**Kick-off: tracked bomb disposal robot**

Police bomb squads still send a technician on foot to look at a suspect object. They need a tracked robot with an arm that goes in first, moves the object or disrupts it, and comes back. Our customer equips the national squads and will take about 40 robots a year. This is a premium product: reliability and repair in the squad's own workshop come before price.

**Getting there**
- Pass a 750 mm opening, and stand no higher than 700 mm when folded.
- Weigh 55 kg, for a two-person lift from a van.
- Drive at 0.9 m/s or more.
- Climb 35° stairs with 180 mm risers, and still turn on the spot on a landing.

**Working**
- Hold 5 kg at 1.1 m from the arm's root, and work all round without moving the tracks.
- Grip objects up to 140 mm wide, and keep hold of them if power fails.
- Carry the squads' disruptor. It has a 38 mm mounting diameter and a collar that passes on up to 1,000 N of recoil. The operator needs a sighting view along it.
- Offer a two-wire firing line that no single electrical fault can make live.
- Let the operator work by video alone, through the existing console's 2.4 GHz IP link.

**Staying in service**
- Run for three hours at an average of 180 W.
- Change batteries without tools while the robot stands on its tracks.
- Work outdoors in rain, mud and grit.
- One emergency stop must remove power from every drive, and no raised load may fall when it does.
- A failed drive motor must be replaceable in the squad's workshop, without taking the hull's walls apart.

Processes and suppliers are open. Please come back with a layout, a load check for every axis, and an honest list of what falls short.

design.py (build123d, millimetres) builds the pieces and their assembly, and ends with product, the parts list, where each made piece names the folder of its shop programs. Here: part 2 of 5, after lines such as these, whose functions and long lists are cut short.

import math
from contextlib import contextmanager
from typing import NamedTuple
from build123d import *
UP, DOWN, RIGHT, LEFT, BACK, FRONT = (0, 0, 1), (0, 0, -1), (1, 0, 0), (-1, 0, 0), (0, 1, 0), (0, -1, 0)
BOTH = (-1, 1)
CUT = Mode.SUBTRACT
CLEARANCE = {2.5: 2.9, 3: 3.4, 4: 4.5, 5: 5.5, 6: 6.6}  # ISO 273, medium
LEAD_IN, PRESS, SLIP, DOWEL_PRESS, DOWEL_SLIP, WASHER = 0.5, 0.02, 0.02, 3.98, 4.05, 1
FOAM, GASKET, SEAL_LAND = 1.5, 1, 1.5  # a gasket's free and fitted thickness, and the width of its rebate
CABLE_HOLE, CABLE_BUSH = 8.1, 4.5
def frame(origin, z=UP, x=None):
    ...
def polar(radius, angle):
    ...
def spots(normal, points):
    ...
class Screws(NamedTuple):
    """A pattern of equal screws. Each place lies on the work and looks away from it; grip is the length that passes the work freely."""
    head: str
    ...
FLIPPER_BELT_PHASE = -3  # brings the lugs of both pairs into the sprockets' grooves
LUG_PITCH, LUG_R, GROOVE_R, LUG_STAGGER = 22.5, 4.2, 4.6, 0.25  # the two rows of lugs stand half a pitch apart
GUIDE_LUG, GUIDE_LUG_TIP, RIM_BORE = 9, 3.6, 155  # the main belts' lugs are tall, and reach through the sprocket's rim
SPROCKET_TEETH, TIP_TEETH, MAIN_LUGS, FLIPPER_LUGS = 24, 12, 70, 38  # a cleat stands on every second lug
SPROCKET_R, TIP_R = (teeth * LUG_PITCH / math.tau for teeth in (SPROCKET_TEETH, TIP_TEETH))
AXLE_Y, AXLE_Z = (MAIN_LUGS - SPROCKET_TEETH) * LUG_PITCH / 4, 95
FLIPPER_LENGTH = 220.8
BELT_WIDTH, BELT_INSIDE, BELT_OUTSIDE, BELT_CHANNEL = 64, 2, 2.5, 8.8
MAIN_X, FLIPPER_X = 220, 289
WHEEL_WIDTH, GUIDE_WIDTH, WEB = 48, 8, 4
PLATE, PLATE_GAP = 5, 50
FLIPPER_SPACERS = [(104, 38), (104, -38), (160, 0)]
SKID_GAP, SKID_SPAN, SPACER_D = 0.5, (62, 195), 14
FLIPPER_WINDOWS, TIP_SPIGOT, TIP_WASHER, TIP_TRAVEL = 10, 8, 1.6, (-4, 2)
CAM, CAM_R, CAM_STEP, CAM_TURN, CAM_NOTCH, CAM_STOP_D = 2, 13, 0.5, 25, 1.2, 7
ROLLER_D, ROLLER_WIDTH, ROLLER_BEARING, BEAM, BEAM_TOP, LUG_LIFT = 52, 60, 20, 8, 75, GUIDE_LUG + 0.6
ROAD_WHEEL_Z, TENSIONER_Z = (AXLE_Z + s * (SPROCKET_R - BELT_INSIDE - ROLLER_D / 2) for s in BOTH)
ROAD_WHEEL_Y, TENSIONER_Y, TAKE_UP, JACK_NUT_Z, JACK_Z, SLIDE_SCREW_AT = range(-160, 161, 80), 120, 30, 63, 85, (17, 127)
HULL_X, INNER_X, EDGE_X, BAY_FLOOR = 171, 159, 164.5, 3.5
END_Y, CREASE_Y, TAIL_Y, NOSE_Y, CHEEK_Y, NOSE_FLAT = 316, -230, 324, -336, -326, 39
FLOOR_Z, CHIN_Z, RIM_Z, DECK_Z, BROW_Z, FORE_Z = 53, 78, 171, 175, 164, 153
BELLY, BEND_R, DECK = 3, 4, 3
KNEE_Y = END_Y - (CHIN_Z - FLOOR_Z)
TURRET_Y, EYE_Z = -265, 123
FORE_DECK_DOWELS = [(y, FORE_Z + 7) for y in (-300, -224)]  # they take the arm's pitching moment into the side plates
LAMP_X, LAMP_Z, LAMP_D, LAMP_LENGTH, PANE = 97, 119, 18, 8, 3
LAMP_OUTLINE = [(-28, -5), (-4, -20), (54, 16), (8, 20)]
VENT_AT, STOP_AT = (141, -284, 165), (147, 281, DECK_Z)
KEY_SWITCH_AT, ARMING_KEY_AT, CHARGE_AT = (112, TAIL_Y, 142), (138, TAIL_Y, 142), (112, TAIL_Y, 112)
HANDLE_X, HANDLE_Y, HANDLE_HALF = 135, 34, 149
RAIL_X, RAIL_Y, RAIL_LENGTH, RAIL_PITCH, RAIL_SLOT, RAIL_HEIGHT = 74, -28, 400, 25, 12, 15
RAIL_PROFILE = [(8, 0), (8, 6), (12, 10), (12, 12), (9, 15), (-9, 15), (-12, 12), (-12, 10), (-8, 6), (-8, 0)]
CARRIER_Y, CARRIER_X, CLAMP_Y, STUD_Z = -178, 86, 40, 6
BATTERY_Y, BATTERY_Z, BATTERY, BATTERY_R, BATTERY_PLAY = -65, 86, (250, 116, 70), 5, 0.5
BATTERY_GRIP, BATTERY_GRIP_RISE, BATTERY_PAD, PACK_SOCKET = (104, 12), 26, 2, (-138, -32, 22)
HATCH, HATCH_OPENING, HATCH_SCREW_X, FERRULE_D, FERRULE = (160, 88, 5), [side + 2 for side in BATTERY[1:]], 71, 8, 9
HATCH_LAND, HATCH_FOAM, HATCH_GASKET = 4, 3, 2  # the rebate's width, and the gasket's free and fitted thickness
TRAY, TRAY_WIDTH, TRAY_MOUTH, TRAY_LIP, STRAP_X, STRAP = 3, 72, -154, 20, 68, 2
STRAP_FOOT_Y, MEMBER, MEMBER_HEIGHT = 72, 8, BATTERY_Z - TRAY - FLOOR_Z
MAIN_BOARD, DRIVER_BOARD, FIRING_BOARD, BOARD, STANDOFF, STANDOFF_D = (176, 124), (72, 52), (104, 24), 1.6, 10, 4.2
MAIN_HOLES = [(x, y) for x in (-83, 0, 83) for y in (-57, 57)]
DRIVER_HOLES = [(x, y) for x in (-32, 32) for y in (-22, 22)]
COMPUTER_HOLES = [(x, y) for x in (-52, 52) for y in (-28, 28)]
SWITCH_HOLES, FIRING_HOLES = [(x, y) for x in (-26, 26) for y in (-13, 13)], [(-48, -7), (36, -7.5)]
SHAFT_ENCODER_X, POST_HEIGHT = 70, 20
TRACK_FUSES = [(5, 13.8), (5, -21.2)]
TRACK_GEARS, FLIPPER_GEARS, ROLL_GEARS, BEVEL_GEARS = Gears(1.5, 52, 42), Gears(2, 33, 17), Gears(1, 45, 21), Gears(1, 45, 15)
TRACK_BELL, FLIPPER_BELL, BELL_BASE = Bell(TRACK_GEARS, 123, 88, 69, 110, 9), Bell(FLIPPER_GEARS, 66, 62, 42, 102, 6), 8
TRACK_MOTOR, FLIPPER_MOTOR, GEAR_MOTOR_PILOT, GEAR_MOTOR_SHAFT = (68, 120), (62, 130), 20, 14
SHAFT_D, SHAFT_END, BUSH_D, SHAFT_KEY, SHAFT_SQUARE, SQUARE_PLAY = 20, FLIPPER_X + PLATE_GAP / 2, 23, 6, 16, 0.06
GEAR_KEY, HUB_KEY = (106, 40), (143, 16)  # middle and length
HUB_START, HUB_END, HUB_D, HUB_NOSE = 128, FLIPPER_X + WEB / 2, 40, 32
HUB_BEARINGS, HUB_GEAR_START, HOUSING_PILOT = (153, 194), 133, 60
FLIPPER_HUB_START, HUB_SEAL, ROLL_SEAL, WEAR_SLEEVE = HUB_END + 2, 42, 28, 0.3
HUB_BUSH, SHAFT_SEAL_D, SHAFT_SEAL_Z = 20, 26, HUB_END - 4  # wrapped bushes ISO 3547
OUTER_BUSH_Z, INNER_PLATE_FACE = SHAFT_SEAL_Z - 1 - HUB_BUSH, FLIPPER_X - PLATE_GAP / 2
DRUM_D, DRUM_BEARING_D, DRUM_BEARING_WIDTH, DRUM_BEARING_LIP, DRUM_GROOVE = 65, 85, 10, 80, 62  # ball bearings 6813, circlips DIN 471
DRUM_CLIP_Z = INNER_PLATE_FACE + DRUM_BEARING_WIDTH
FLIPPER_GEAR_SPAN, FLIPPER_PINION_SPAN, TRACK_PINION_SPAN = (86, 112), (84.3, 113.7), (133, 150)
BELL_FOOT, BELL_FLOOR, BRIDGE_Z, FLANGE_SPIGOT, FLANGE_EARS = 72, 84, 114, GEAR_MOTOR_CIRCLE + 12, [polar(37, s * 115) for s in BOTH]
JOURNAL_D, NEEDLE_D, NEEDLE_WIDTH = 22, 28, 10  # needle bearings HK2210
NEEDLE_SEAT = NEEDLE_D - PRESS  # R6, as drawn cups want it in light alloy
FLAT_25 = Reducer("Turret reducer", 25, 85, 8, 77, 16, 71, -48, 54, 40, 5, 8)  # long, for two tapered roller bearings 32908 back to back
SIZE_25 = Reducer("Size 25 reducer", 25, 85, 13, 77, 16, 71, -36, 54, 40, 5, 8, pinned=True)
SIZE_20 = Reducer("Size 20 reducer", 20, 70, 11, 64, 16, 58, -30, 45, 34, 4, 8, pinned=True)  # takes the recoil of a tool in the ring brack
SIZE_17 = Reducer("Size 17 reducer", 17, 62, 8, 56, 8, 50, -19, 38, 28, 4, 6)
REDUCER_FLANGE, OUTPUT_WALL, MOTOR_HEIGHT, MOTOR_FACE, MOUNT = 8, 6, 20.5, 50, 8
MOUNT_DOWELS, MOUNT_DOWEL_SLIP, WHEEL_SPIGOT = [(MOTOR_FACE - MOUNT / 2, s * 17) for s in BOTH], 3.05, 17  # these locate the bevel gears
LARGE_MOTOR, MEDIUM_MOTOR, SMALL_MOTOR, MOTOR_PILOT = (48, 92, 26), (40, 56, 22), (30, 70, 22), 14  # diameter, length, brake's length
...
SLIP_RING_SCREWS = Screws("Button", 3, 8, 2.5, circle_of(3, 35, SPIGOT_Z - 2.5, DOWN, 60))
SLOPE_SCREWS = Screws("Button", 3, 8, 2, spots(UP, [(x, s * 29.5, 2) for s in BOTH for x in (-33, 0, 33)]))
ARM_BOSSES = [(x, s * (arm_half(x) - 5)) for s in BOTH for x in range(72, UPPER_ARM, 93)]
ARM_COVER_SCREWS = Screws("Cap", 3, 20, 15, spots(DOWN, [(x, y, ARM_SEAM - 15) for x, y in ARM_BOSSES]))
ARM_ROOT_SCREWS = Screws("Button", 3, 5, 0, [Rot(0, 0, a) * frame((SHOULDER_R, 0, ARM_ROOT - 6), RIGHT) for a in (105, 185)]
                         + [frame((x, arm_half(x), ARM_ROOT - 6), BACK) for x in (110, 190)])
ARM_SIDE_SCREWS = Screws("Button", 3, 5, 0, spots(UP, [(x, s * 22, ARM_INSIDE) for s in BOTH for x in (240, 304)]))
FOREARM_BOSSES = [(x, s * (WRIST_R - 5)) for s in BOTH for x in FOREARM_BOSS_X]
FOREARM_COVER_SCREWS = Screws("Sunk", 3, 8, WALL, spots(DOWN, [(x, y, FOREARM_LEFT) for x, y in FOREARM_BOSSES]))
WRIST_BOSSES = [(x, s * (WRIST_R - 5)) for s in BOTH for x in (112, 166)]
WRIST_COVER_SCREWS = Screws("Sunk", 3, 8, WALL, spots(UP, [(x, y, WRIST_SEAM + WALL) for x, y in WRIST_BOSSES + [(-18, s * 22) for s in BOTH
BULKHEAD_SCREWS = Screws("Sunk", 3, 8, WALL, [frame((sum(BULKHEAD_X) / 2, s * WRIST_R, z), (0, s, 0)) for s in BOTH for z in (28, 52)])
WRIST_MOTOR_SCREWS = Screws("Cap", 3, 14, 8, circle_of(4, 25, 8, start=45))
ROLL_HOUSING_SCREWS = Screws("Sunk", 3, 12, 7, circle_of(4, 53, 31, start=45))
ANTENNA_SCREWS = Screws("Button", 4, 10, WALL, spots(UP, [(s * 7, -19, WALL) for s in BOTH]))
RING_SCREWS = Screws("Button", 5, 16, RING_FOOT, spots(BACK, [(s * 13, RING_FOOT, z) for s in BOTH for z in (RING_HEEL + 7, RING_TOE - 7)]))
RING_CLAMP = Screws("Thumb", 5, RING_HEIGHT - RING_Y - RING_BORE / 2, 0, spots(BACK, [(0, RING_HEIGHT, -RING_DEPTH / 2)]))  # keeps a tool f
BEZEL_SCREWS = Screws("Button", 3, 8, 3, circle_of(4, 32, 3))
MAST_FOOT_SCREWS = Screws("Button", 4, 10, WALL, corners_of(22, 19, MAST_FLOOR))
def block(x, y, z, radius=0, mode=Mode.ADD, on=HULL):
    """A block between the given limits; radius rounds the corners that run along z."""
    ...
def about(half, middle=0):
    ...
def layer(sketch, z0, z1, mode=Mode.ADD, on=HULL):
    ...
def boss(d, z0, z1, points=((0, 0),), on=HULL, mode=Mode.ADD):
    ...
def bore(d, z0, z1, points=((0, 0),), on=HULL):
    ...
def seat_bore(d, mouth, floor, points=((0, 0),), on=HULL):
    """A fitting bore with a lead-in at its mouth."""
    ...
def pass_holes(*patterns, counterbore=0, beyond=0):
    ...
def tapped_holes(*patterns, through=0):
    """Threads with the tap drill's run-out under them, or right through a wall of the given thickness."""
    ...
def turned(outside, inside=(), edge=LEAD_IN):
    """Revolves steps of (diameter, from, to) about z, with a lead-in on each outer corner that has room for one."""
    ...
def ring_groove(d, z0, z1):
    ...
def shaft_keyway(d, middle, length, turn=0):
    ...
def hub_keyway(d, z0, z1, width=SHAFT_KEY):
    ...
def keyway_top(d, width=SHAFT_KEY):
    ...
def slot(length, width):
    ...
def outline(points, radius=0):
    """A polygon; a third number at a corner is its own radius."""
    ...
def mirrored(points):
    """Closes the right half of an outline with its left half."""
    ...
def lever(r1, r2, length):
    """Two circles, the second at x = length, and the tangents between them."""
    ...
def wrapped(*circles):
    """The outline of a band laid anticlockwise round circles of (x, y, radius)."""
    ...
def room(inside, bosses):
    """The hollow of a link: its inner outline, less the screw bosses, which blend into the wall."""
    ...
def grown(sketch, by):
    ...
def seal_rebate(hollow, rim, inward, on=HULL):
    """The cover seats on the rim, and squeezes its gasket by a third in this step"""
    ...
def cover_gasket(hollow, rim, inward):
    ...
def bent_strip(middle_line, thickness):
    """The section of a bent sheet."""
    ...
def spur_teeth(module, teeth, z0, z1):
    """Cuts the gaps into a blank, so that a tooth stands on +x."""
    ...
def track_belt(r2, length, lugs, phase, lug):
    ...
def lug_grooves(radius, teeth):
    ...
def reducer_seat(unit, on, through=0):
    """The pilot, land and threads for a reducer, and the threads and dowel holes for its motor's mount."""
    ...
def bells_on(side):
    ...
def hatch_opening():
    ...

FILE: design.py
def side_plate(side):
    across = frame((0, 0, 0), RIGHT, BACK)
    with BuildPart() as plate:
        layer(outline([(-END_Y, CHIN_Z), (-KNEE_Y, FLOOR_Z, BEND_R + 1), (KNEE_Y, FLOOR_Z, BEND_R + 1), (END_Y, CHIN_Z), (END_Y, RIM_Z),
                       (CREASE_Y, RIM_Z, 2.5), (CREASE_Y, DECK_Z), (-END_Y, BROW_Z)]), side * INNER_X, side * HULL_X, on=across)
        fore_bays = [(-214, -102), (-96, 96)] if side > 0 else [(-172, -147), (17, 96)]
        for *bay, top in [(*bay, RIM_Z - 14) for bay in fore_bays] + [(102, 138, SLIDE_SCREW_AT[1] - 9)]:
            block(bay, (FLOOR_Z + 14, top), (side * INNER_X, side * (HULL_X - BAY_FLOOR)), 10, CUT, across)
        bore(TRACK_BELL.inside - 6, INNER_X, HULL_X - BAY_FLOOR, on=bell_seat(TRACK_BELL, side, 1))
        if side < 0:
            layer(hatch_opening(), INNER_X - HULL_X, 0, CUT, HATCH_SEAT)
            layer(grown(hatch_opening(), HATCH_LAND), -HATCH_GASKET, 0, CUT, HATCH_SEAT)
            tapped_holes(HATCH_SCREWS.at(HATCH_SEAT))
        for end in BOTH:
            seat_bore(HOUSING_PILOT, HULL_X, INNER_X, on=axle(side, end))
            tapped_holes(HOUSING_SCREWS.at(axle(side, end)))
        for bell, end in bells_on(side):
            pass_holes(bell_screws(bell).at(bell_seat(bell, side, end)))
            bore(DOWEL_SLIP, INNER_X, INNER_X + 7, bell_dowels(bell), bell_seat(bell, side, end))
        bore(6 - PRESS, side * INNER_X, side * HULL_X, FORE_DECK_DOWELS, across)
        pass_holes(FORE_DECK_SCREWS, NOSE_SCREWS)
        tapped_holes(DECK_SCREWS, BELLY_SCREWS, TAIL_SCREWS, BEAM_SCREWS.at(flank(side)), SLIDE_SCREWS.at(flank(side) * SLIDE_SEATS[side]))
    return plate.part


def make_left_side_plate():
    return side_plate(-1)


def make_right_side_plate():
    return side_plate(1)


def belly_line():
    knee, z, rise = KNEE_Y + BELLY / 2 * math.tan(math.pi / 8), FLOOR_Z - BELLY / 2, CHIN_Z - FLOOR_Z + 6
    return mirrored([(knee + rise, z + rise), (knee, z)])


def standoff_points():
    return [tuple((seat * Pos(x, y)).position)[:2] for seat, holes in ((MAIN_SEAT, MAIN_HOLES), (COMPUTER_SEAT, COMPUTER_HOLES), (TURRET_DRIVER_SEAT, DRIVER_HOLES)) for x, y in holes]


def make_belly():
    with BuildPart() as belly:
        layer(bent_strip(belly_line(), BELLY), -HULL_X, HULL_X, on=SIDEWAYS)
        pass_holes(BELLY_SCREWS, MEMBER_SCREWS.at(*MEMBER_SEATS), POST_SCREWS.at(*POST_SEATS.values()))
        bore(STANDOFF_D, FLOOR_Z - BELLY, FLOOR_Z, standoff_points())
    return belly.part


def make_battery_hatch():  # it seats on the side plate all round its gasket
    with BuildPart() as hatch:
        block(about(HATCH[0] / 2), about(HATCH[1] / 2), (0, HATCH[2]), 18)
        for spot in HATCH_SCREWS.places:
            bore(FERRULE_D, -HATCH[2], 0, on=spot)
    return hatch.part


def stop_holes(screws, z):
    """In a gasket, for the stops on which its cover seats."""
    bore(2 * screws.m - 0.9, z, z + FOAM, [(at.position.X, at.position.Y) for at in screws.places])


def make_hatch_gasket():
    with BuildPart() as gasket:
        for by, mode in ((HATCH_LAND - 0.2, Mode.ADD), (-1, CUT)):
            layer(grown(hatch_opening(), by), -HATCH_FOAM, 0, mode)
    return gasket.part


def lens_outline(side, play=0):
    with BuildSketch() as plan:
        add(outline([(side * x, y) for x, y in LAMP_OUTLINE], 2))
        if play:
            offset(amount=play)
    return plan.sketch


def make_nose_plate():
    with BuildPart() as nose:
        with BuildSketch(Plane.YZ):
            Polygon((-END_Y, CHIN_Z), (-END_Y, BROW_Z), (CHEEK_Y + 2, BROW_Z), (NOSE_Y, BROW_Z - 12), (NOSE_Y, CHIN_Z + NOSE_DEPTH), align=None)
        extrude(amount=HULL_X, both=True)
        for s in BOTH:
            block((s * (NOSE_FLAT - LAMP_X), s * 90), about(60), (0, 15), mode=CUT, on=LAMP_SEATS[s])  # the cheeks sweep back
            layer(lens_outline(s, 0.25), -PANE, 0, CUT, LAMP_SEATS[s])
            bore(LAMP_D + 0.1, -PANE, -PANE - LAMP_LENGTH, on=LAMP_SEATS[s])
            bore(10, -PANE, -20, on=LAMP_SEATS[s])
            block((s * (INNER_X - 15), s * INNER_X), (-END_Y, 12 - END_Y), (94, 148))  # lugs
            for bay, depth in (((20, 43), 11), ((59, 85), 12)):
                block([s * x for x in bay], (-14, 30), (-NOSE_DEPTH, depth - NOSE_DEPTH), 8.5, CUT, NOSE_EYE)
        bore(24, 0, -NOSE_DEPTH, on=NOSE_EYE)
        block(about(15.2), about(15.2), (-NOSE_DEPTH, -2), 3.2, CUT, NOSE_EYE)
        tapped_holes(NOSE_SCREWS, NOSE_PANE_SCREWS.at(NOSE_EYE), HOOD_SCREWS.at(NOSE_EYE), LENS_SCREWS)
        pass_holes(CAMERA_BAR_SCREWS.at(NOSE_EYE), counterbore=5)
    return nose.part


def make_lamp_lens():
    with BuildPart() as lens:
        layer(lens_outline(1), -PANE / 2, PANE / 2)
        bore(CLEARANCE[3], -PANE / 2, PANE / 2, [LENS_SCREW_AT])
    return lens.part


def make_nose_window():
    with BuildPart() as window:
        block(about(23), about(23), (0, PANE), 3)
        pass_holes(NOSE_PANE_SCREWS)
    return window.part


def make_nose_hood():
    with BuildPart() as hood:
        layer(outline(mirrored([(23.5, 24, 2.2), (23.5, 14.5), (NOSE_FLAT, 14.5), (NOSE_FLAT, 28, 0)]), 1.5), 0, 3)
        block(about(NOSE_FLAT), (24, 28), (3, 9))
        pass_holes(HOOD_SCREWS)
    return hood.part


def make_camera_bar():
    with BuildPart() as bar:
        block(about(57), about(11), (-NOSE_DEPTH - 4, -NOSE_DEPTH), 4)
        block(about(7), about(5), (-NOSE_DEPTH - 4, -NOSE_DEPTH), 2, CUT)
        tapped_holes(CAMERA_BAR_SCREWS, through=4)
    return bar.part


def make_tail_plate():
    with BuildPart() as tail:
        with BuildSketch(Plane.YZ):
            Polygon((END_Y, CHIN_Z + 1), (END_Y + 1, CHIN_Z + 1), (TAIL_Y, CHIN_Z + TAIL_Y - END_Y), (TAIL_Y, RIM_Z), (END_Y, RIM_Z), align=None)
        extrude(amount=HULL_X, both=True)
        for bay in ((-150, -56), (-46, 46), (56, 150)):
            block(bay, (94, RIM_Z - 12), (0, 5), 8, CUT, frame((0, END_Y + 5, 0), FRONT, RIGHT))
        for at in (KEY_SWITCH_AT, ARMING_KEY_AT, CHARGE_AT):
            bore(16.2, 0, -8, on=frame(at, BACK))
        pass_holes(TAIL_SCREWS)
        tapped_holes(DECK_END_SCREWS)
    return tail.part


def make_fore_deck():
    with BuildPart() as deck:
        with BuildSketch(Plane.YZ):
            Polygon((-END_Y, FORE_Z), (CREASE_Y + 14, FORE_Z), (CREASE_Y + 14, RIM_Z), (CREASE_Y, RIM_Z), (CREASE_Y, DECK_Z), (-END_Y, BROW_Z), align=None)
        extrude(amount=INNER_X, both=True)
        bore(COLUMN_D + 7, COLUMN_FOOT - 1, DECK_Z, [(0, TURRET_Y)])
        reducer_seat(FLAT_25, TURRET_UNIT)
        bore(22, VENT_AT[2], DECK_Z, [VENT_AT[:2]])
        bore(12, FORE_Z, DECK_Z, [VENT_AT[:2]])  # M12 x 1.5
        for s in BOTH:
            block((s * 64, s * 124), (-306, CREASE_Y - 6), (FORE_Z, FORE_Z + 9), 10, CUT)
            bore(6 - PRESS, s * (INNER_X - 12), s * INNER_X, FORE_DECK_DOWELS, SIDEWAYS)
        tapped_holes(FORE_DECK_SCREWS, DECK_SCREWS)
    return deck.part


def make_deck():
    with BuildPart() as deck:
        layer(outline(mirrored([(INNER_X - 3, CREASE_Y + 0.5, 0), (INNER_X - 1, CREASE_Y + 1, 0), (HULL_X, CREASE_Y + 1), (HULL_X, TAIL_Y)]), 1.5), DECK_Z - DECK, DECK_Z)
        bore(COLUMN_D + 7, RIM_Z, DECK_Z, [(0, TURRET_Y)])
        bore(16.2, RIM_Z, DECK_Z, [STOP_AT[:2]])
        pass_holes(DECK_SCREWS, DECK_END_SCREWS, RAIL_SCREWS.at(*RAIL_SEATS), HANDLE_SCREWS.at(*HANDLE_SEATS))
    return deck.part


def make_deck_gasket():
    with BuildPart() as gasket:
        layer(outline(mirrored([(INNER_X - 6, CREASE_Y + 0.5), (INNER_X - 2, CREASE_Y + 3), (HULL_X, CREASE_Y + 3), (HULL_X, TAIL_Y)]), 2), RIM_Z, RIM_Z + FOAM)
        block(about(INNER_X), (CREASE_Y + 14, END_Y - 1), (RIM_Z, RIM_Z + FOAM), 3, CUT)
        bore(COLUMN_D + 7, RIM_Z, DECK_Z, [(0, TURRET_Y)])
        for screws in (DECK_SCREWS, DECK_END_SCREWS):
            stop_holes(screws, RIM_Z)
    return gasket.part


def make_handle():
    with BuildPart() as handle:
        layer(outline(mirrored([(62, 30, 12), (118, 0, 0), (HANDLE_HALF, 0, 0), (HANDLE_HALF, 6, 2), (124, 6, 8), (66, 40, 12)])), -15, 15, on=SIDEWAYS)
        for s in BOTH:
            layer(Pos(0, s * 96) * Rot(0, 0, 90) * slot(34, 13), -1, 40, CUT)
        pass_holes(HANDLE_SCREWS)
    return handle.part


def make_deck_rail():
    with BuildPart() as rail:
        with BuildSketch(Plane.XZ):
            Polygon(*RAIL_PROFILE, align=None)
        extrude(amount=RAIL_LENGTH / 2, both=True)
        with BuildSketch(Plane.XY.offset(RAIL_HEIGHT)):
            with GridLocations(0, RAIL_PITCH, 1, RAIL_LENGTH // RAIL_PITCH - 1):
                Rectangle(30, RAIL_SLOT)
        extrude(amount=-4, mode=CUT)
        tapped_holes(RAIL_SCREWS)
    return rail.part


def make_rail_carrier():
    with BuildPart() as carrier:
        block(about(CARRIER_X), about(50), (0, 15), 2)
        for s in BOTH:
            block((s * 54, s * (RAIL_X - 12.3)), about(48), (-7, 0), 2)  # guides between the rails
        bore(COLUMN_D + 13, 0, 15, [(0, TURRET_Y - CARRIER_Y)])
        block(about(49), about(60), (4, 15), mode=CUT)
        for at in RAIL_KEY_SCREWS.places:
            bore(11, 0, 3, on=at)
        tapped_holes(RAIL_KEY_SCREWS, through=13)
        tapped_holes(CLAMP_STUD.at(*CLAMP_SEATS))
    return carrier.part


def make_rail_clamp():
    with BuildPart() as clamp:
        layer(outline([(0, 14), (0, 10.5), (1, 9.5), (1, -4, 2.2), (-3, -8), (-3, -12), (10, -12, 2), (10, 14, 2)]), -8, 8, on=Plane.XZ.location)
        bore(CLEARANCE[5], -1, 10, on=frame((0, 0, STUD_Z), RIGHT))
    return clamp.part


def make_thumb_nut():
    with BuildPart() as nut:
        turned([(10, 0, 8), (20, 8, 17)])
        bore(CLEARANCE[5], 0, 7)
        bore(5, 7, 17)
    return nut.part


def make_cross_member():  # stands on edge under the battery's tray
    with BuildPart() as member:
        block(about(STRAP_FOOT_Y + 6), (0, MEMBER_HEIGHT), about(MEMBER / 2), 2)
        for s in BOTH:
            layer(outline([(s * x, y) for x, y in ((6, 5), (66, 5), (66, 24), (35, 24), (33, 15), (23, 15), (21, 24), (6, 24))], 3), *about(MEMBER / 2), CUT)
        tapped_holes(*[screws.seen_from(SIDEWAYS) for screws in (MEMBER_SCREWS, STRAP_SCREWS, TRAY_SCREWS)])
    return member.part


def tray_line():
    half, z = (TRAY_STOP - TRAY_MOUTH) / 2, -TRAY / 2
    return [(half, z + TRAY_LIP), (half, z), (-half, z), (-half, z - TRAY_LIP)]


def make_battery_tray():  # one end is bent up to stop the pack, and the other down to lead it in
    with BuildPart() as tray:
        layer(bent_strip(tray_line(), TRAY), *about(TRAY_WIDTH / 2), on=SIDEWAYS)
        for window in ((-124, -64), (-46, 73), (90, 124)):
            block(about(TRAY_WIDTH / 2 - 16), window, (-TRAY, 0), 8, CUT)
        pass_holes(TRAY_SCREWS.at(*MEMBER_SEATS).seen_from(TRAY_SEAT))
    return tray.part


def strap_line():
    foot, top, wall = MEMBER_HEIGHT + STRAP / 2, BATTERY_Z - FLOOR_Z + BATTERY[2] + BATTERY_PLAY + STRAP / 2, (BATTERY[1] + STRAP) / 2 + BATTERY_PLAY
    return mirrored([(STRAP_FOOT_Y + 6, foot), (wall, foot), (wall, top)])


def make_battery_strap():
    with BuildPart() as strap:
        layer(bent_strip(strap_line(), STRAP), -10, 10, on=SIDEWAYS)
        bore(5, MEMBER_HEIGHT, MEMBER_HEIGHT + STRAP, [(0, s * STRAP_FOOT_Y) for s in BOTH])
    return strap.part


def make_battery_pad():
    with BuildPart() as pad:
        block(about(BATTERY_GRIP[0] / 2 - 10), about(BATTERY_GRIP[1] / 2 - 1), (-BATTERY_PAD - 1, 0), 2)  # squeezed by a third, it holds the pack against the tray's stop
    return pad.part


def make_encoder_post():
    with BuildPart() as post:
        block(about(7), about(17), (0, POST_HEIGHT), 2)
        tapped_holes(POST_SCREWS, SHAFT_READER_SCREWS)
    return post.part


def bare_board(size, holes, pegs=()):
    with BuildPart() as board:
        block(about(size[0] / 2), about(size[1] / 2), (0, BOARD))
        bore(3.2, 0, BOARD, holes)
        for at in pegs:
            bore(2.4, 0, BOARD, [at])
    return board.part


def make_main_board():
    return bare_board(MAIN_BOARD, MAIN_HOLES, TRACK_FUSES)


def make_joint_driver_board():
    return bare_board(DRIVER_BOARD, DRIVER_HOLES)


def make_firing_board():
    return bare_board(FIRING_BOARD, FIRING_HOLES)


# ================================================================ Running gear
def make_main_track():
    side = [(0.5, LUG_R), (0, LUG_R), (-GUIDE_LUG, GUIDE_LUG_TIP / 2)]
    return track_belt(SPROCKET_R, 2 * AXLE_Y, MAIN_LUGS, 0, outline(side + [(x, -y) for x, y in reversed(side)]))


def make_flipper_track():
    with BuildSketch() as lug:
        Circle(LUG_R)
    return track_belt(TIP_R, FLIPPER_LENGTH, FLIPPER_LUGS, FLIPPER_BELT_PHASE, lug.sketch)


def make_sprocket():
    rim = SPROCKET_R - BELT_INSIDE
    with BuildPart() as sprocket:
        Cylinder(rim, WHEEL_WIDTH)
        for s in BOTH:
            bore(RIM_BORE, s * WEB / 2, s * WHEEL_WIDTH / 2)
            with BuildSketch() as gaps:  # open right through the rim, so that the lugs push mud and stones out
                with PolarLocations(rim - 3, SPROCKET_TEETH, s * LUG_STAGGER * 360 / SPROCKET_TEETH):
                    Rectangle(12, 2 * GROOVE_R)
            layer(gaps.sketch, s * GUIDE_WIDTH / 2, s * WHEEL_WIDTH / 2, CUT)
        bore(36, -WEB, WEB, [polar(55, 22.5 + 45 * k) for k in range(8)])
        seat_bore(HUB_NOSE, -WEB / 2, WEB / 2)
        pass_holes(SPROCKET_SCREWS.at(Pos(0, 0, -FLIPPER_X)))
    return sprocket.part


def make_sprocket_drum():  # centred on the hub's nose, it carries the bearing of the flipper's inner plate, and its web backs the outer sprocket under the bolts
    start, end, web, seat_end = MAIN_X + WEB / 2, FLIPPER_X - WEB / 2, DRUM_CLIP_Z - 1, DRUM_CLIP_Z + 7
    with BuildPart() as drum:
        turned([(DRUM_D - 1, start, INNER_PLATE_FACE - 3), (DRUM_D + 4, INNER_PLATE_FACE - 3, INNER_PLATE_FACE), (DRUM_D + PRESS / 2, INNER_PLATE_FACE, seat_end), (DRUM_D - 1, seat_end, end)],
               [(59, start, web), (HUB_NOSE + SLIP, web, end)], edge=0.3)
        ring_groove(DRUM_GROOVE, DRUM_CLIP_Z, DRUM_CLIP_Z + 2.65)
        pass_holes(SPROCKET_SCREWS)
    return drum.part


def make_flipper_bearing_housing():  # holds the bearing's outer ring against the inner plate
    face, end = INNER_PLATE_FACE, DRUM_CLIP_Z + 2
    with BuildPart() as housing:
        turned([(103, face, face + PLATE), (DRUM_BEARING_D + 4, face + PLATE, end)], [(DRUM_BEARING_D + SLIP, face, DRUM_CLIP_Z), (DRUM_BEARING_LIP, DRUM_CLIP_Z, end)], edge=0.3)
        tapped_holes(DRUM_BEARING_SCREWS, through=PLATE)
    return housing.part


def make_axle_housing():
    inner, outer = HUB_BEARINGS
    with BuildPart() as housing:
        turned([(HOUSING_PILOT - 0.04, inner, HULL_X), (80, HULL_X, HULL_X + 7), (59, HULL_X + 7, outer + 12)],
               [(52 + SLIP, inner, inner + 7), (49, inner + 7, outer), (52 + SLIP, outer, outer + 12)])  # H7 for bearings 6808
        pass_holes(HOUSING_SCREWS)
    return housing.part

def make_wheel_hub():
    (inner, outer), web = HUB_BEARINGS, MAIN_X - WEB / 2
    with BuildPart() as hub:
        turned([(HUB_D - 0.04, HUB_START, inner), (HUB_D + PRESS / 2, inner, outer + 7), (HUB_SEAL - 2 * WEAR_SLEEVE, outer + 7, web - 9), (65, web - 9, web), (HUB_NOSE - 0.04, web, HUB_END)],
               [(BUSH_D, HUB_START, HUB_START + HUB_BUSH + 1), (21, HUB_START + HUB_BUSH + 1, OUTER_BUSH_Z), (BUSH_D, OUTER_BUSH_Z, SHAFT_SEAL_Z), (SHAFT_SEAL_D, SHAFT_SEAL_Z, HUB_END)])
        ring_groove(HUB_D - 7, inner + 7, outer)  # relief between the k5 seats
        ring_groove(37.5, HUB_GEAR_START - 1.9, HUB_GEAR_START)  # DIN 471
        shaft_keyway(HUB_D, *HUB_KEY)
        tapped_holes(SPROCKET_SCREWS, through=9)
    return hub.part


def make_hub_collar():
    with BuildPart() as collar:
        turned([(44, HUB_GEAR_START, HUB_BEARINGS[0])], [(HUB_D + 0.1, HUB_GEAR_START, HUB_BEARINGS[0])], edge=0.3)
    return collar.part


def tip_diameter(gears, teeth):
    return gears.module * (teeth + 2)


def make_track_gear():
    start, end = HUB_GEAR_START, HUB_BEARINGS[0]
    with BuildPart() as gear:
        turned([(tip_diameter(TRACK_GEARS, TRACK_GEARS.wheel), start, start + 15), (52, start + 15, end - 1), (47.5, end - 1, end)], [(HUB_D, start, end)])
        spur_teeth(TRACK_GEARS.module, TRACK_GEARS.wheel, start, end)
        hub_keyway(HUB_D, start, end)
        bore(6, start, end, [polar(30, 10 + 20 * k) for k in range(18)])
    return gear.part


def make_track_pinion():
    with BuildPart() as pinion:
        turned([(tip_diameter(TRACK_GEARS, TRACK_GEARS.pinion), *TRACK_PINION_SPAN)], [(GEAR_MOTOR_SHAFT + 0.02, *TRACK_PINION_SPAN)])
        spur_teeth(TRACK_GEARS.module, TRACK_GEARS.pinion, *TRACK_PINION_SPAN)
        hub_keyway(GEAR_MOTOR_SHAFT, *TRACK_PINION_SPAN, 5)
        bore(13, *TRACK_PINION_SPAN, [polar(19.5, 30 + 60 * k) for k in range(6)])
    return pinion.part


def make_flipper_gear():
    (start, stop), end = FLIPPER_GEAR_SPAN, HUB_START - 2
    with BuildPart() as gear:
        turned([(tip_diameter(FLIPPER_GEARS, FLIPPER_GEARS.wheel), start, stop), (34, stop, end)], [(SHAFT_D + 0.02, start, end)])
        spur_teeth(FLIPPER_GEARS.module, FLIPPER_GEARS.wheel, start, stop)
        block(about(keyway_top(SHAFT_D)), about(SHAFT_KEY / 2), (start, end), mode=CUT)  # two keyways DIN 6885
        bore(9, start, stop, [polar(22, 18 + 36 * k) for k in range(10)])
    return gear.part


def make_flipper_pinion():  # runs in its own two needle bearings, so that the motor's shaft takes torque only
    (start, stop), ends = FLIPPER_PINION_SPAN, (BELL_FLOOR - NEEDLE_WIDTH + 0.5, BRIDGE_Z + NEEDLE_WIDTH)
    with BuildPart() as pinion:
        turned([(JOURNAL_D, ends[0], start), (tip_diameter(FLIPPER_GEARS, FLIPPER_GEARS.pinion), start, stop), (JOURNAL_D, stop, ends[1])], [(GEAR_MOTOR_SHAFT + 0.06, *ends)])
        spur_teeth(FLIPPER_GEARS.module, FLIPPER_GEARS.pinion, start, stop)
        hub_keyway(GEAR_MOTOR_SHAFT, *ends, 5)
    return pinion.part


def make_track_motor_bell():
    bell, floor = TRACK_BELL, TRACK_BELL.face + BELL_BASE
    with BuildPart() as part:
        boss(bell.outside, bell.face, INNER_X)
        bore(bell.inside, floor, INNER_X)
        bore(84, bell.face, INNER_X, [(-bell.gears.centres, 0)])
        seat_bore(GEAR_MOTOR_PILOT, bell.face, floor)
        bore(DOWEL_PRESS, INNER_X - bell.dowel_depth, INNER_X, bell_dowels(bell))
        pass_holes(gear_motor_screws(bell))
        tapped_holes(bell_screws(bell))
    return part.part


def motor_flange_outline(toward_axle=(0, 0, FLIPPER_BELL.outside / 2)):
    return wrapped((*FLANGE_EARS[0], 7), (0, 0, FLIPPER_BELL.outside / 2), (*FLANGE_EARS[1], 7), toward_axle)


def make_flipper_motor_bell():  # its ear carries the cross shaft beside the gear
    bell, axle_at = FLIPPER_BELL, (-FLIPPER_GEARS.centres, 0)
    with BuildPart() as part:
        layer(motor_flange_outline((*axle_at, 18)), BELL_FOOT, BELL_FLOOR)
        boss(bell.outside, BELL_FLOOR, INNER_X)
        bore(bell.inside - 2, BELL_FLOOR, BRIDGE_Z)
        bore(bell.inside, BRIDGE_Z, INNER_X)
        bore(84, BELL_FLOOR, INNER_X, [axle_at])
        seat_bore(BUSH_D, BELL_FLOOR, BELL_FOOT, [axle_at])
        bore(FLANGE_SPIGOT, BELL_FOOT, BELL_FLOOR - NEEDLE_WIDTH + 0.1)
        seat_bore(NEEDLE_SEAT, BELL_FLOOR - NEEDLE_WIDTH + 0.1, BELL_FLOOR)
        bore(DOWEL_PRESS, INNER_X - bell.dowel_depth, INNER_X, bell_dowels(bell))
        pass_holes(BRIDGE_SCREWS, beyond=1)
        tapped_holes(bell_screws(bell))
        tapped_holes(MOTOR_FLANGE_SCREWS, through=BELL_FLOOR - BELL_FOOT)
    return part.part


def make_flipper_motor_flange():  # with its two screws out, the motor draws out of the pinion inside the hull
    face = FLIPPER_BELL.face
    with BuildPart() as flange:
        layer(motor_flange_outline(), face, BELL_FOOT)
        boss(FLANGE_SPIGOT - 0.08, BELL_FOOT, face + BELL_BASE)
        seat_bore(GEAR_MOTOR_PILOT, face, face + BELL_BASE)
        pass_holes(gear_motor_screws(FLIPPER_BELL), MOTOR_FLANGE_SCREWS)
    return flange.part


def make_pinion_bridge():
    ends = BRIDGE_Z, BRIDGE_Z + NEEDLE_WIDTH
    with BuildPart() as bridge:
        turned([(FLIPPER_BELL.inside - 0.04, *ends)], [(NEEDLE_SEAT, *ends)], edge=0.3)
        tapped_holes(BRIDGE_SCREWS, through=8)
    return bridge.part


def make_flipper_shaft():
    with BuildPart() as shaft:
        Cylinder(SHAFT_D / 2, 2 * SHAFT_END)
        for turn in (0, 180):
            shaft_keyway(SHAFT_D, *GEAR_KEY, turn)
        for turn in range(0, 360, 90):  # a square at each end drives the flipper
            for s in BOTH:
                block((SHAFT_SQUARE / 2 - SQUARE_PLAY, SHAFT_D), about(SHAFT_D), (s * FLIPPER_HUB_START, s * SHAFT_END), mode=CUT, on=Rot(0, 0, turn))
        tapped_holes(SHAFT_END_SCREW.at(HULL, Rot(180, 0, 0)))
    return shaft.part


def make_flipper_hub():
    start, square = FLIPPER_HUB_START, about(SHAFT_SQUARE / 2)
    with BuildPart() as hub:
        turned([(34, start, SHAFT_END - 7), (57, SHAFT_END - 7, SHAFT_END)], [(SHAFT_SQUARE + 0.5, start, SHAFT_END)])
        block(square, square, (start, SHAFT_END), 2, CUT)
        tapped_holes(FLIPPER_HUB_SCREWS, through=7)
    return hub.part


def flipper_plate_outline():
    with BuildSketch() as plan:
        add(lever(SPROCKET_R - 9, TIP_R - 9, FLIPPER_LENGTH))
        with PolarLocations(59, FLIPPER_WINDOWS):
            Circle(12, mode=CUT)
        with Locations((102, 0)):
            Circle(23, mode=CUT)
        with Locations((139, 25), (139, -25), (183, 0)):
            Circle(14, mode=CUT)
        with Locations((170, 26), (170, -26), (82, 41), (82, -41)):
            Circle(9, mode=CUT)
        with Locations(*FLIPPER_SPACERS):
            Circle(CLEARANCE[5] / 2, mode=CUT)
        with Locations((FLIPPER_LENGTH + sum(TIP_TRAVEL) / 2, 0)):
            SlotCenterToCenter(TIP_TRAVEL[1] - TIP_TRAVEL[0], TIP_SPIGOT + 0.3, mode=CUT)
    return plan.sketch


def make_outer_flipper_plate():
    with BuildPart() as plate:
        layer(flipper_plate_outline(), 0, PLATE)
        pass_holes(FLIPPER_HUB_SCREWS.at(Pos(0, 0, -SHAFT_END)), SHAFT_END_SCREW.at(Pos(0, 0, -SHAFT_END)))
        tapped_holes(CAM_STOP_SCREWS.at(Pos(0, 0, -PLATE_GAP / 2)), through=PLATE)
    return plate.part


def make_inner_flipper_plate():
    with BuildPart() as plate:
        layer(flipper_plate_outline(), 0, PLATE)
        bore(DRUM_BEARING_LIP, 0, PLATE)
        pass_holes(DRUM_BEARING_SCREWS.at(Pos(0, 0, PLATE - INNER_PLATE_FACE)))
        tapped_holes(CAM_STOP_SCREWS.at(Pos(0, 0, PLATE + PLATE_GAP / 2)), through=PLATE)
    return plate.part


def make_flipper_spacer():
    with BuildPart() as spacer:
        turned([(SPACER_D + 3, -PLATE_GAP / 2, -GUIDE_WIDTH / 2), (SPACER_D, -GUIDE_WIDTH / 2, PLATE_GAP / 2)], edge=0.3)
        ring_groove(13.4, GUIDE_WIDTH / 2 + 0.1, GUIDE_WIDTH / 2 + 1.2)  # DIN 471
        tapped_holes(SPACER_SCREWS)
    return spacer.part


def make_flipper_skid():  # backs both runs of the belt where a flipper bears on an edge
    sole = BELT_INSIDE + SKID_GAP
    with BuildPart() as skid:
        with BuildSketch() as plan:
            add(lever(SPROCKET_R - sole, TIP_R - sole, FLIPPER_LENGTH))
            with Locations((sum(SKID_SPAN) / 2, 0)):
                Rectangle(SKID_SPAN[1] - SKID_SPAN[0], 2 * SPROCKET_R, mode=Mode.INTERSECT)
            for x, r in ((0, SPROCKET_R + 3), (FLIPPER_LENGTH, TIP_R + 4)):
                with Locations((x, 0)):
                    Circle(r, mode=CUT)
            fillet(plan.vertices(), 3)
            with Locations((113, 0), (139, 25), (139, -25)):
                Circle(14, mode=CUT)
            with Locations(*FLIPPER_SPACERS):
                Circle(SPACER_D / 2 + 0.15, mode=CUT)
        extrude(amount=GUIDE_WIDTH / 2, both=True)
    return skid.part


def make_tip_axle():  # its ends slide in the plates' slots
    shoulder, end = PLATE_GAP / 2 - TIP_WASHER, PLATE_GAP / 2 + PLATE + CAM - TIP_SCREWS.grip
    with BuildPart() as pin:
        turned([(TIP_SPIGOT, -end, -shoulder), (12 + PRESS / 2, -shoulder, -15), (15, -15, 15), (12 + PRESS / 2, 15, shoulder), (TIP_SPIGOT, shoulder, end)], edge=0.3)  # bearings 6001
        tapped_holes(TIP_SCREWS)
    return pin.part


def make_tension_cam():
    notches = range(round(TIP_TRAVEL[0] / CAM_STEP), round(TIP_TRAVEL[1] / CAM_STEP) + 1)
    on_spiral = lambda k, over: polar(CAM_R + k * CAM_STEP + over, 180 + k * CAM_TURN)
    with BuildPart() as cam:
        with BuildSketch():
            Polygon(*[on_spiral(k - 0.5, CAM_NOTCH) for k in notches], *[on_spiral(notches[-1] + k, CAM_NOTCH) for k in (0.5, 1)], on_spiral(notches[0] - 1.2, CAM_NOTCH), align=None)
            with Locations(*[on_spiral(k, CAM_STOP_D / 2 + 0.1) for k in notches]):
                Circle(CAM_STOP_D / 2 + 0.1, mode=CUT)
            Circle(5.2 / 2, mode=CUT)
            with Locations(on_spiral(1, -4.5)):
                Circle(1.6, mode=CUT)  # for a pin spanner
        extrude(amount=-CAM)
    return cam.part


def make_tip_wheel():
    with BuildPart() as wheel:
        Cylinder(TIP_R - BELT_INSIDE, WHEEL_WIDTH)
        lug_grooves(TIP_R, TIP_TEETH)
        bore(24, -15, 15)
        bore(13, -WHEEL_WIDTH / 2, WHEEL_WIDTH / 2, [polar(25.5, 45 * k) for k in range(8)])
        for s in BOTH:
            seat_bore(28 - 4 * PRESS, s * WHEEL_WIDTH / 2, s * 15)
    return wheel.part


def make_road_wheel():  # its three rims run on the belt's lanes, and the middle one guides the lugs
    half, lane, guide, core = ROLLER_WIDTH / 2, WHEEL_WIDTH / 2 + 1, GUIDE_WIDTH / 2, ROLLER_D - 2 * (GUIDE_LUG + 1)
    with BuildPart() as wheel:
        turned([(ROLLER_D, -half, -lane), (core, -lane, -guide), (ROLLER_D, -guide, guide), (core, guide, lane), (ROLLER_D, lane, half)], [(21, -half, half)], edge=0)
        for s in BOTH:
            seat_bore(24 - 4 * PRESS, s * half, s * ROLLER_BEARING)  # bearings 6901
    return wheel.part


def make_stub_axle():
    foot, shoulder = HULL_X + BEAM, MAIN_X - ROLLER_BEARING - 6
    with BuildPart() as stub:
        turned([(24, foot, foot + 5), (15, foot + 5, shoulder), (12 - SLIP, shoulder, STUB_END)], edge=0.3)
        tapped_holes(STUB_SCREW, ROLLER_SCREW)
    return stub.part


def make_road_wheel_beam():
    sole, arch, inner, outer = ROAD_WHEEL_Z - 14, FLOOR_Z - 1, *ROAD_WHEEL_Y[-2:]
    lower = [(10, sole, 10), (22, arch), (inner - 22, arch), (inner - 10, sole, 10), (inner + 10, sole, 10), (TENSIONER_Y - 8, JACK_NUT_Z), (TENSIONER_Y + 8, JACK_NUT_Z), (outer - 10, sole, 10), (outer + 15, sole, 12)]
    with BuildPart() as beam:
        layer(outline(mirrored(lower + [(outer + 15, BEAM_TOP)]), 5), HULL_X, HULL_X + BEAM)
        pass_holes(BEAM_SCREWS, STUB_SCREW.at(*[Pos(y, ROAD_WHEEL_Z) for y in ROAD_WHEEL_Y]))
        tapped_holes(JACK_SCREW.at(*SLIDE_SEATS.values()), through=BEAM_TOP - JACK_NUT_Z)  # one for each side that it may go on
    return beam.part


def make_tension_slide():  # a jack screw raises it, and two screws clamp it
    x, top = SLIDE_SCREW_AT
    with BuildPart() as slide:
        layer(outline(mirrored([(x + 8, JACK_Z), (x + 8, top + 8), (11, TENSIONER_Z + 14, 10)]), 5), HULL_X, HULL_X + BEAM)
        for s in BOTH:
            layer(Pos(s * x, top - TAKE_UP / 2) * Rot(0, 0, 90) * slot(TAKE_UP + 6, 6), HULL_X, HULL_X + BEAM, CUT)
        pass_holes(STUB_SCREW.at(Pos(0, TENSIONER_Z)))
    return slide.part


# ================================================================ Turret and arm
def make_turret_column():
    floor = TURRET_OUTPUT_Z
    with BuildPart() as column:
        turned([(COLUMN_D, COLUMN_FOOT, COLUMN_TOP)],
               [(FLAT_25.body + 2, COLUMN_FOOT, floor - 1.5), (FLAT_25.output, floor - 1.5, floor), (16, floor, floor + OUTPUT_WALL), (COLUMN_BORE, floor + OUTPUT_WALL, COLUMN_TOP)])
        pass_holes(output_screws(FLAT_25).at(Pos(0, 0, floor)))
        pass_holes(COLUMN_SCREWS, beyond=1)
        tapped_holes(READER_SCREWS.at(COLUMN_FLOOR))
    return column.part


def make_tube_stay():  # holds the turret's cable tube still
    with BuildPart() as stay:
        layer(outline([(-10, -10, 9), (12, -10, 6), (20, -7, 6), (30, -7), (30, 7), (20, 7, 6), (12, 10, 6), (-10, 10, 9)]), READER_RISE, TUBE_PAST)
        block((23.5, 30), about(7), (0, READER_RISE))
        seat_bore(TUBE_SEAT, TUBE_PAST, READER_RISE)
        pass_holes(READER_SCREWS)
    return stay.part


def shoulder_hatch():
    return outline([(-30, -25), (41.5, -25), (41.5, 25), (-30, 25)], ROOM_R)


def make_shoulder_bracket():
    unit = Pos(0, 0, SHOULDER_Z) * SIDEWAYS * SHOULDER_UNIT
    with BuildPart() as bracket:
        layer(Rot(0, 0, -90) * round_ended(BRACKET_R, 0, SHOULDER_Z - BRACKET_BASE, 0), 0, UPRIGHT_X - SHOULDER_OUTPUT, on=unit)
        split(bisect_by=Plane.XY.offset(BRACKET_BASE))
        turned([(COLUMN_BORE - 0.04, SPIGOT_Z, COLUMN_TOP + 1)])
        boss(2 * BRACKET_R, COLUMN_TOP, BRACKET_BASE)
        block((SHOULDER_OUTPUT, 0), about(BRACKET_R), (COLUMN_TOP, BRACKET_BASE))
        with BuildSketch(Plane.XZ):
            Polygon((UPRIGHT_X, BRACKET_BASE), (WEDGE_FOOT, BRACKET_BASE), (UPRIGHT_X, WEDGE_TOP), align=None)
        extrude(amount=WEDGE_HALF, both=True)
        block(about(25), about(25), (OUTPUT_WALL, 100), 10.5, CUT, unit)  # cable room
        seal_rebate(shoulder_hatch(), 0, -1, SLOPE)
        bore(TUBE_D + 0.5, 0, OUTPUT_WALL, on=unit)
        bore(DOWEL_SLIP, 0, OUTPUT_WALL, SIZE_25.dowels, unit)
        bore(24, SPIGOT_Z, SHOULDER_Z - 20)
        bore(CABLE_HOLE, SPIGOT_Z, SHOULDER_Z - 20, [(20, 0)])
        pass_holes(output_screws(SIZE_25).at(unit))
        tapped_holes(COLUMN_SCREWS, SLIP_RING_SCREWS, SLOPE_SCREWS.at(SLOPE))
    return bracket.part


def make_shoulder_cover():
    with BuildPart() as cover:
        block(about(44), about(WEDGE_HALF), (0, 2), 9)
        pass_holes(SLOPE_SCREWS)
    return cover.part


def make_shoulder_gasket():
    return cover_gasket(shoulder_hatch(), 0, -1)


def make_motor_mount():  # about the motor's face, with its foot toward +x
    with BuildPart() as mount:
        half = [(29, -MOTOR_HEIGHT), (29, 9 - MOTOR_HEIGHT), (15, 9 - MOTOR_HEIGHT, 3.5), (15, 14, 6)]
        layer(Rot(0, 0, 90) * outline(mirrored(half)), 0, MOUNT)
        block((MOTOR_HEIGHT - 8.5, MOTOR_HEIGHT + 6), about(11), (MOUNT - 0.8, MOUNT), 3.5, CUT)  # clears the reducer's flange
        seat_bore(MOTOR_PILOT, 0, MOUNT)
        bore(3 - PRESS, SIZE_25.seat - 5, SIZE_25.seat, MOUNT_DOWELS, motor_seat(SIZE_25).inverse())
        pass_holes(MOTOR_SCREWS, mount_screws(SIZE_25).seen_from(motor_seat(SIZE_25)))
    return mount.part


def make_turret_cable_tube():  # pressed into its stay; a bush in the column centres it under the encoder's ring
    (foot, top), ring = TURRET_TUBE, TURRET_OUTPUT_Z + OUTPUT_WALL + READER_RISE + 0.5
    stay = foot + TUBE_PAST - READER_RISE
    with BuildPart() as tube:
        turned([(TUBE_SEAT + 2 * PRESS, foot, stay), (TUBE_D, stay, ring), (TUBE_SEAT - SLIP, ring, top)], [(TUBE_BORE, foot, top)])
        block(about(TUBE_D), about(1.6), (top - 4, top), mode=CUT)  # takes the lugs of the slip ring's rotor
    return tube.part


def cable_tube(unit):
    """Pressed into the reducer's output up to one shoulder, it carries the encoder's ring against the other."""
    end, ring = unit.back - TUBE_PAST, unit.back - READER_RISE - 0.5
    with BuildPart() as tube:
        turned([(TUBE_SEAT - SLIP, end, ring), (TUBE_D, ring, -12), (TUBE_SEAT + 2 * PRESS, -12, 0), (TUBE_SEAT - 0.1, 0, OUTPUT_WALL + 0.5)], [(TUBE_BORE, end, OUTPUT_WALL + 0.5)])
    return tube.part


def make_shoulder_cable_tube():
    return cable_tube(SIZE_25)


def make_elbow_cable_tube():
    return cable_tube(SIZE_20)


def make_wrist_cable_tube():
    return cable_tube(SIZE_17)


def board_bosses(seat, holes=DRIVER_HOLES):
    boss(7, -BOARD_BOSS, 0, holes, seat)
    tapped_holes(board_screws(holes).at(seat))


def output_seat(unit, on, depth):
    """The recess and pilot that take a reducer's output, with its screw holes and cable way."""
    bore(unit.body + 2, -depth, -1.5, on=on)
    seat_bore(unit.output, -1.5, 0, on=on)
    bore(TUBE_D + 0.5, 0, OUTPUT_WALL, on=on)
    if unit.pinned:
        bore(DOWEL_SLIP, 0, OUTPUT_WALL, unit.dowels, on)
    pass_holes(output_screws(unit).at(on))


def between(sketch, x0, x1):
    """That part of a link's hollow, with corners that a cutter leaves."""
    with BuildSketch() as plan:
        add(sketch)
        with Locations(((x0 + x1) / 2, 0)):
            Rectangle(x1 - x0, 200, mode=Mode.INTERSECT)
        fillet([v for v in plan.vertices() if min(abs(v.X - x0), abs(v.X - x1)) < 0.01], ROOM_R - 2)
    return plan.sketch


def upper_arm_room(wall=WALL):
    return room(lever(SHOULDER_R - wall, ELBOW_R - wall, UPPER_ARM), ARM_BOSSES)


def make_upper_arm():
    hollow = upper_arm_room()
    with BuildPart() as arm:
        layer(lever(SHOULDER_R, ELBOW_R, UPPER_ARM), ARM_SEAM, ARM_ROOT)
        block((ARM_STEP, UPPER_ARM + 50), about(50), (ARM_INSIDE, ARM_ROOT), mode=CUT)
        layer(hollow, ARM_SEAM, ELBOW_OUTPUT + SIZE_20.seat, CUT)
        layer(between(hollow, -50, UPPER_ARM - MOTOR_FACE - 1), ARM_SEAM, SHOULDER_OUTPUT + SIZE_25.seat, CUT)
        layer(between(hollow, MOTOR_FACE + 1, UPPER_ARM - MOTOR_FACE - 1), ARM_SEAM, ARM_INSIDE - WALL, CUT)
        block((MOTOR_FACE + 4, ARM_STEP - 5), about(32), (ARM_INSIDE - WALL, ARM_ROOT - WALL), ROOM_R + 2, CUT)
        block((MOTOR_FACE - 0.5, MOTOR_FACE + 30), about(20), (ARM_SEAM, ARM_INSIDE - WALL), ROOM_R - 2, CUT)  # clears the shoulder motor
        seal_rebate(hollow, ARM_SEAM, 1)
        for unit, on in ((SIZE_25, SHOULDER_UNIT), (SIZE_20, ELBOW_UNIT)):
            reducer_seat(unit, on)
        for seat in ARM_SEATS.values():
            board_bosses(seat)
        for spot in ARM_ROOT_SCREWS.places:
            bore(3, 0, 1, on=spot)
        tapped_holes(ARM_COVER_SCREWS, ARM_ROOT_SCREWS)
        tapped_holes(ARM_SIDE_SCREWS, through=WALL)
    return arm.part


def make_upper_arm_cover():
    with BuildPart() as cover:
        layer(lever(SHOULDER_R, ELBOW_R, UPPER_ARM), ARM_OUTSIDE, ARM_SEAM)
        fillet(cover.faces().sort_by(Axis.Z)[0].edges(), ARM_BLEND)
        layer(upper_arm_room(), ARM_OUTSIDE + WALL + 2, ARM_SEAM, CUT)
        layer(upper_arm_room(WALL + 2), ARM_OUTSIDE + WALL, ARM_SEAM, CUT)
        bore(12, 0, WALL, on=ANTENNA_SEAT)
        pass_holes(ARM_COVER_SCREWS, counterbore=5)
        pass_holes(ANTENNA_SCREWS.at(ANTENNA_SEAT))
    return cover.part


def make_upper_arm_gasket():
    return cover_gasket(upper_arm_room(), ARM_SEAM, 1)


def make_antenna_block():
    with BuildPart() as part:
        layer(outline(mirrored([(19, -28), (19, 10), (14, 16), (14, ANTENNA_FOOT, 2)]), 5), -ANTENNA_BLOCK, 0)
        block(about(8), (-8, 30), (4 - ANTENNA_BLOCK, 0), 5.5, CUT)  # room for the coax
        bore(12, -18, 0, on=ANTENNA_TOP)  # M12 x 1.5
        tapped_holes(ANTENNA_SCREWS)
    return part.part


def round_ended(radius, centre, square_end, corner):
    """A link's outline with a round end toward -x and a square one toward +x."""
    with BuildSketch() as plan:
        add(outline([(centre, -radius), (square_end, -radius, corner), (square_end, radius, corner), (centre, radius)]))
        with Locations((centre, 0)):
            Circle(radius)
    return plan.sketch


def forearm_room():
    bosses = [(x, y - EYE_BOSS * (y > 0 and x in EYE_X)) for x, y in FOREARM_BOSSES]
    return room(round_ended(WRIST_R - WALL, -FOREARM, FOREARM_HATCH - 4, ROOM_R), bosses)


def make_forearm():
    hollow = forearm_room()
    with BuildPart() as arm:
        layer(round_ended(WRIST_R, -FOREARM, FOREARM_HEEL, 6), FOREARM_LEFT, FOREARM_RIGHT)
        block((-FOREARM - 50, FOREARM_HATCH + 0.3), about(50), (FOREARM_LEFT, FOREARM_SEAM), mode=CUT)
        layer(hollow, FOREARM_SEAM, WRIST_OUTPUT + SIZE_17.seat, CUT)
        layer(between(hollow, -190, 0), FOREARM_SEAM, FOREARM_RIGHT - WALL, CUT)
        seal_rebate(hollow, FOREARM_SEAM, 1)
        bore(48, ELBOW_OUTPUT + OUTPUT_WALL, FOREARM_RIGHT)
        block((-48, FOREARM_HEEL - 4), about(13), (ELBOW_OUTPUT + OUTPUT_WALL, FOREARM_RIGHT), 6.5, CUT)  # cable way
        block(about(16), about(27), (ELBOW_OUTPUT + OUTPUT_WALL, FOREARM_RIGHT), 6.5, CUT)
        output_seat(SIZE_20, Pos(0, 0, ELBOW_OUTPUT), ELBOW_OUTPUT - FOREARM_LEFT)
        reducer_seat(SIZE_17, WRIST_UNIT, through=7)
        board_bosses(FOREARM_SEAT)
        bore(CABLE_HOLE, -20, 0, on=RING_SEAT * frame((0, 0, -16), BACK))
        tapped_holes(FOREARM_COVER_SCREWS, MAST_FOOT_SCREWS, RING_SCREWS.at(RING_SEAT), Screws("Eye", 4, EYE_THREAD, 0, spots(BACK, EYE_BOLTS)))
    return arm.part


def make_forearm_cover():
    with BuildPart() as cover:
        layer(round_ended(WRIST_R, -FOREARM, FOREARM_HATCH, 1), FOREARM_LEFT, FOREARM_SEAM)
        pass_holes(FOREARM_COVER_SCREWS)
    return cover.part


def make_forearm_gasket():
    return cover_gasket(forearm_room(), FOREARM_SEAM, 1)


def make_wrist_dust_ring():
    with BuildPart() as ring:
        turned([(2 * WRIST_R, FOREARM_RIGHT, WRIST_LEFT - 0.5)], [(SIZE_17.body + 0.1, FOREARM_RIGHT, WRIST_LEFT - 0.5)], edge=0)
    return ring.part

def make_ring_bracket():
    """Holds a tool tube above the sighting camera."""
    half = RING_WIDTH / 2
    with BuildPart() as bracket:
        layer(outline(mirrored([(half - 2, 0, 0), (half - 2, RING_FOOT, 0), (half, RING_HEIGHT - 12), (half - 10, RING_HEIGHT)]), 6), -RING_DEPTH, 0)
        block(about(half - 2), (0, RING_FOOT), (RING_HEEL, RING_TOE))
        bore(RING_BORE, -RING_DEPTH, 0, [(0, RING_Y)])
        bore(22.1, -22, 0, [(0, SIGHT_Y)])
        bore(8, 0, SIGHT_Y, on=frame((0, 0, -16), BACK))
        block(about(half - 5), (SIGHT_Y + 15, RING_Y - 22), (-RING_DEPTH, -8.5), 8.5, CUT)
        pass_holes(RING_SCREWS)
        tapped_holes(BEZEL_SCREWS.at(Pos(0, SIGHT_Y)))
        tapped_holes(RING_CLAMP, through=RING_CLAMP.length + 1)
    return bracket.part


def make_sight_bezel():
    with BuildPart() as bezel:
        boss(42, 0, 3)
        bore(19, 0, 3)
        pass_holes(BEZEL_SCREWS)
    return bezel.part


# ================================================================ Wrist and gripper
def wrist_room():
    return room(outline([(28, WALL - WRIST_R), (WRIST_TAIL - WALL, WALL - WRIST_R), (WRIST_TAIL - WALL, WRIST_R - WALL), (28, WRIST_R - WALL)], ROOM_R), WRIST_BOSSES)


def wrist_hatch():
    with BuildSketch() as plan:
        add(wrist_room())
        add(round_ended(24, 5, 40, 0))
    return plan.sketch


def make_wrist_housing():
    with BuildPart() as wrist:
        layer(round_ended(WRIST_R, 0, WRIST_TAIL, 6), WRIST_LEFT, WRIST_EAR)
        layer(outline([(WRIST_NOSE, -WRIST_R), (WRIST_TAIL, -WRIST_R, 6), (WRIST_TAIL, WRIST_R, 6), (WRIST_NOSE, WRIST_R)]), WRIST_EAR, WRIST_SEAM)
        for s in BOTH:  # the facets of the nose
            layer(outline([(s * WRIST_TONGUE, WRIST_SEAM), (s * WRIST_R, WRIST_SEAM), (s * WRIST_R, WRIST_SEAM - 14)]), WRIST_NOSE, WRIST_NECK, CUT, SIDEWAYS)
        layer(wrist_room(), WRIST_FLOOR, WRIST_SEAM, CUT)
        layer(wrist_hatch(), WRIST_OUTPUT + OUTPUT_WALL, WRIST_SEAM, CUT)
        seal_rebate(wrist_hatch(), WRIST_SEAM, -1)
        output_seat(SIZE_17, Pos(0, 0, WRIST_OUTPUT), WRIST_OUTPUT - WRIST_LEFT)
        seat_bore(ROLL_PILOT, -WRIST_NOSE, -16, on=ROLL_SEAT)
        for d, at in ((6.2, TERMINALS[0]), (6.2, TERMINALS[1]), (12.2, TAIL_SOCKET)):
            bore(d, -WALL - 1, 0, on=frame(at, BACK))
        board_bosses(FIRING_SEAT, FIRING_HOLES)
        pass_holes(BULKHEAD_SCREWS)
        tapped_holes(WRIST_COVER_SCREWS, ROLL_HOUSING_SCREWS.at(ROLL_SEAT))
    return wrist.part


def make_wrist_cover():
    with BuildPart() as cover:
        half = [(WRIST_TONGUE, WRIST_NOSE), (WRIST_TONGUE, WRIST_NECK), (WRIST_R, WRIST_NECK), (WRIST_R, WRIST_TAIL, 6)]
        layer(Rot(0, 0, -90) * outline(mirrored(half), 1.5), WRIST_SEAM, WRIST_SEAM + WALL)
        pass_holes(WRIST_COVER_SCREWS)
    return cover.part


def make_wrist_gasket():
    return cover_gasket(wrist_hatch(), WRIST_SEAM, -1)


def make_wrist_bulkhead():  # its cup carries the roll pinion's bearing
    half, (_, bearing_d, bearing_width), cup = WRIST_R - WALL - 0.03, PINION_BEARING, WRIST_MOTOR_SEATS["roll"]
    with BuildPart() as plate:
        layer(outline([(-half, WRIST_FLOOR + 0.5), (8, WRIST_FLOOR + 0.5), (8, 16, 6.5), (half, 16), (half, WRIST_SEAM - 3), (-half, WRIST_SEAM - 3)], 2), *BULKHEAD_X, on=SIDEWAYS)
        boss(PINION_CUP_D, 8, PINION_BEARING_Z + bearing_width, on=cup)
        seat_bore(bearing_d + SLIP, PINION_BEARING_Z + bearing_width, PINION_BEARING_Z, on=cup)  # H7 for bearing 6002
        bore(bearing_d - 3, 8, PINION_BEARING_Z, on=cup)
        for seat in WRIST_MOTOR_SEATS.values():
            seat_bore(16, 0, 8, on=seat)
            pass_holes(WRIST_MOTOR_SCREWS.at(seat), counterbore=PINION_BEARING_Z - 8)
        tapped_holes(BULKHEAD_SCREWS)
    return plate.part


def make_roll_housing():
    rear, front = ROLL_BEARINGS
    with BuildPart() as housing:
        turned([(ROLL_PILOT - 0.04, rear, -WRIST_NOSE), (62, -WRIST_NOSE, 31), (44, 31, front + 12)],
               [(37 + SLIP, rear, rear + 7), (34, rear + 7, front), (37 + SLIP, front, front + 12)])  # H7 for bearings 6805
        pass_holes(ROLL_HOUSING_SCREWS)
    return housing.part
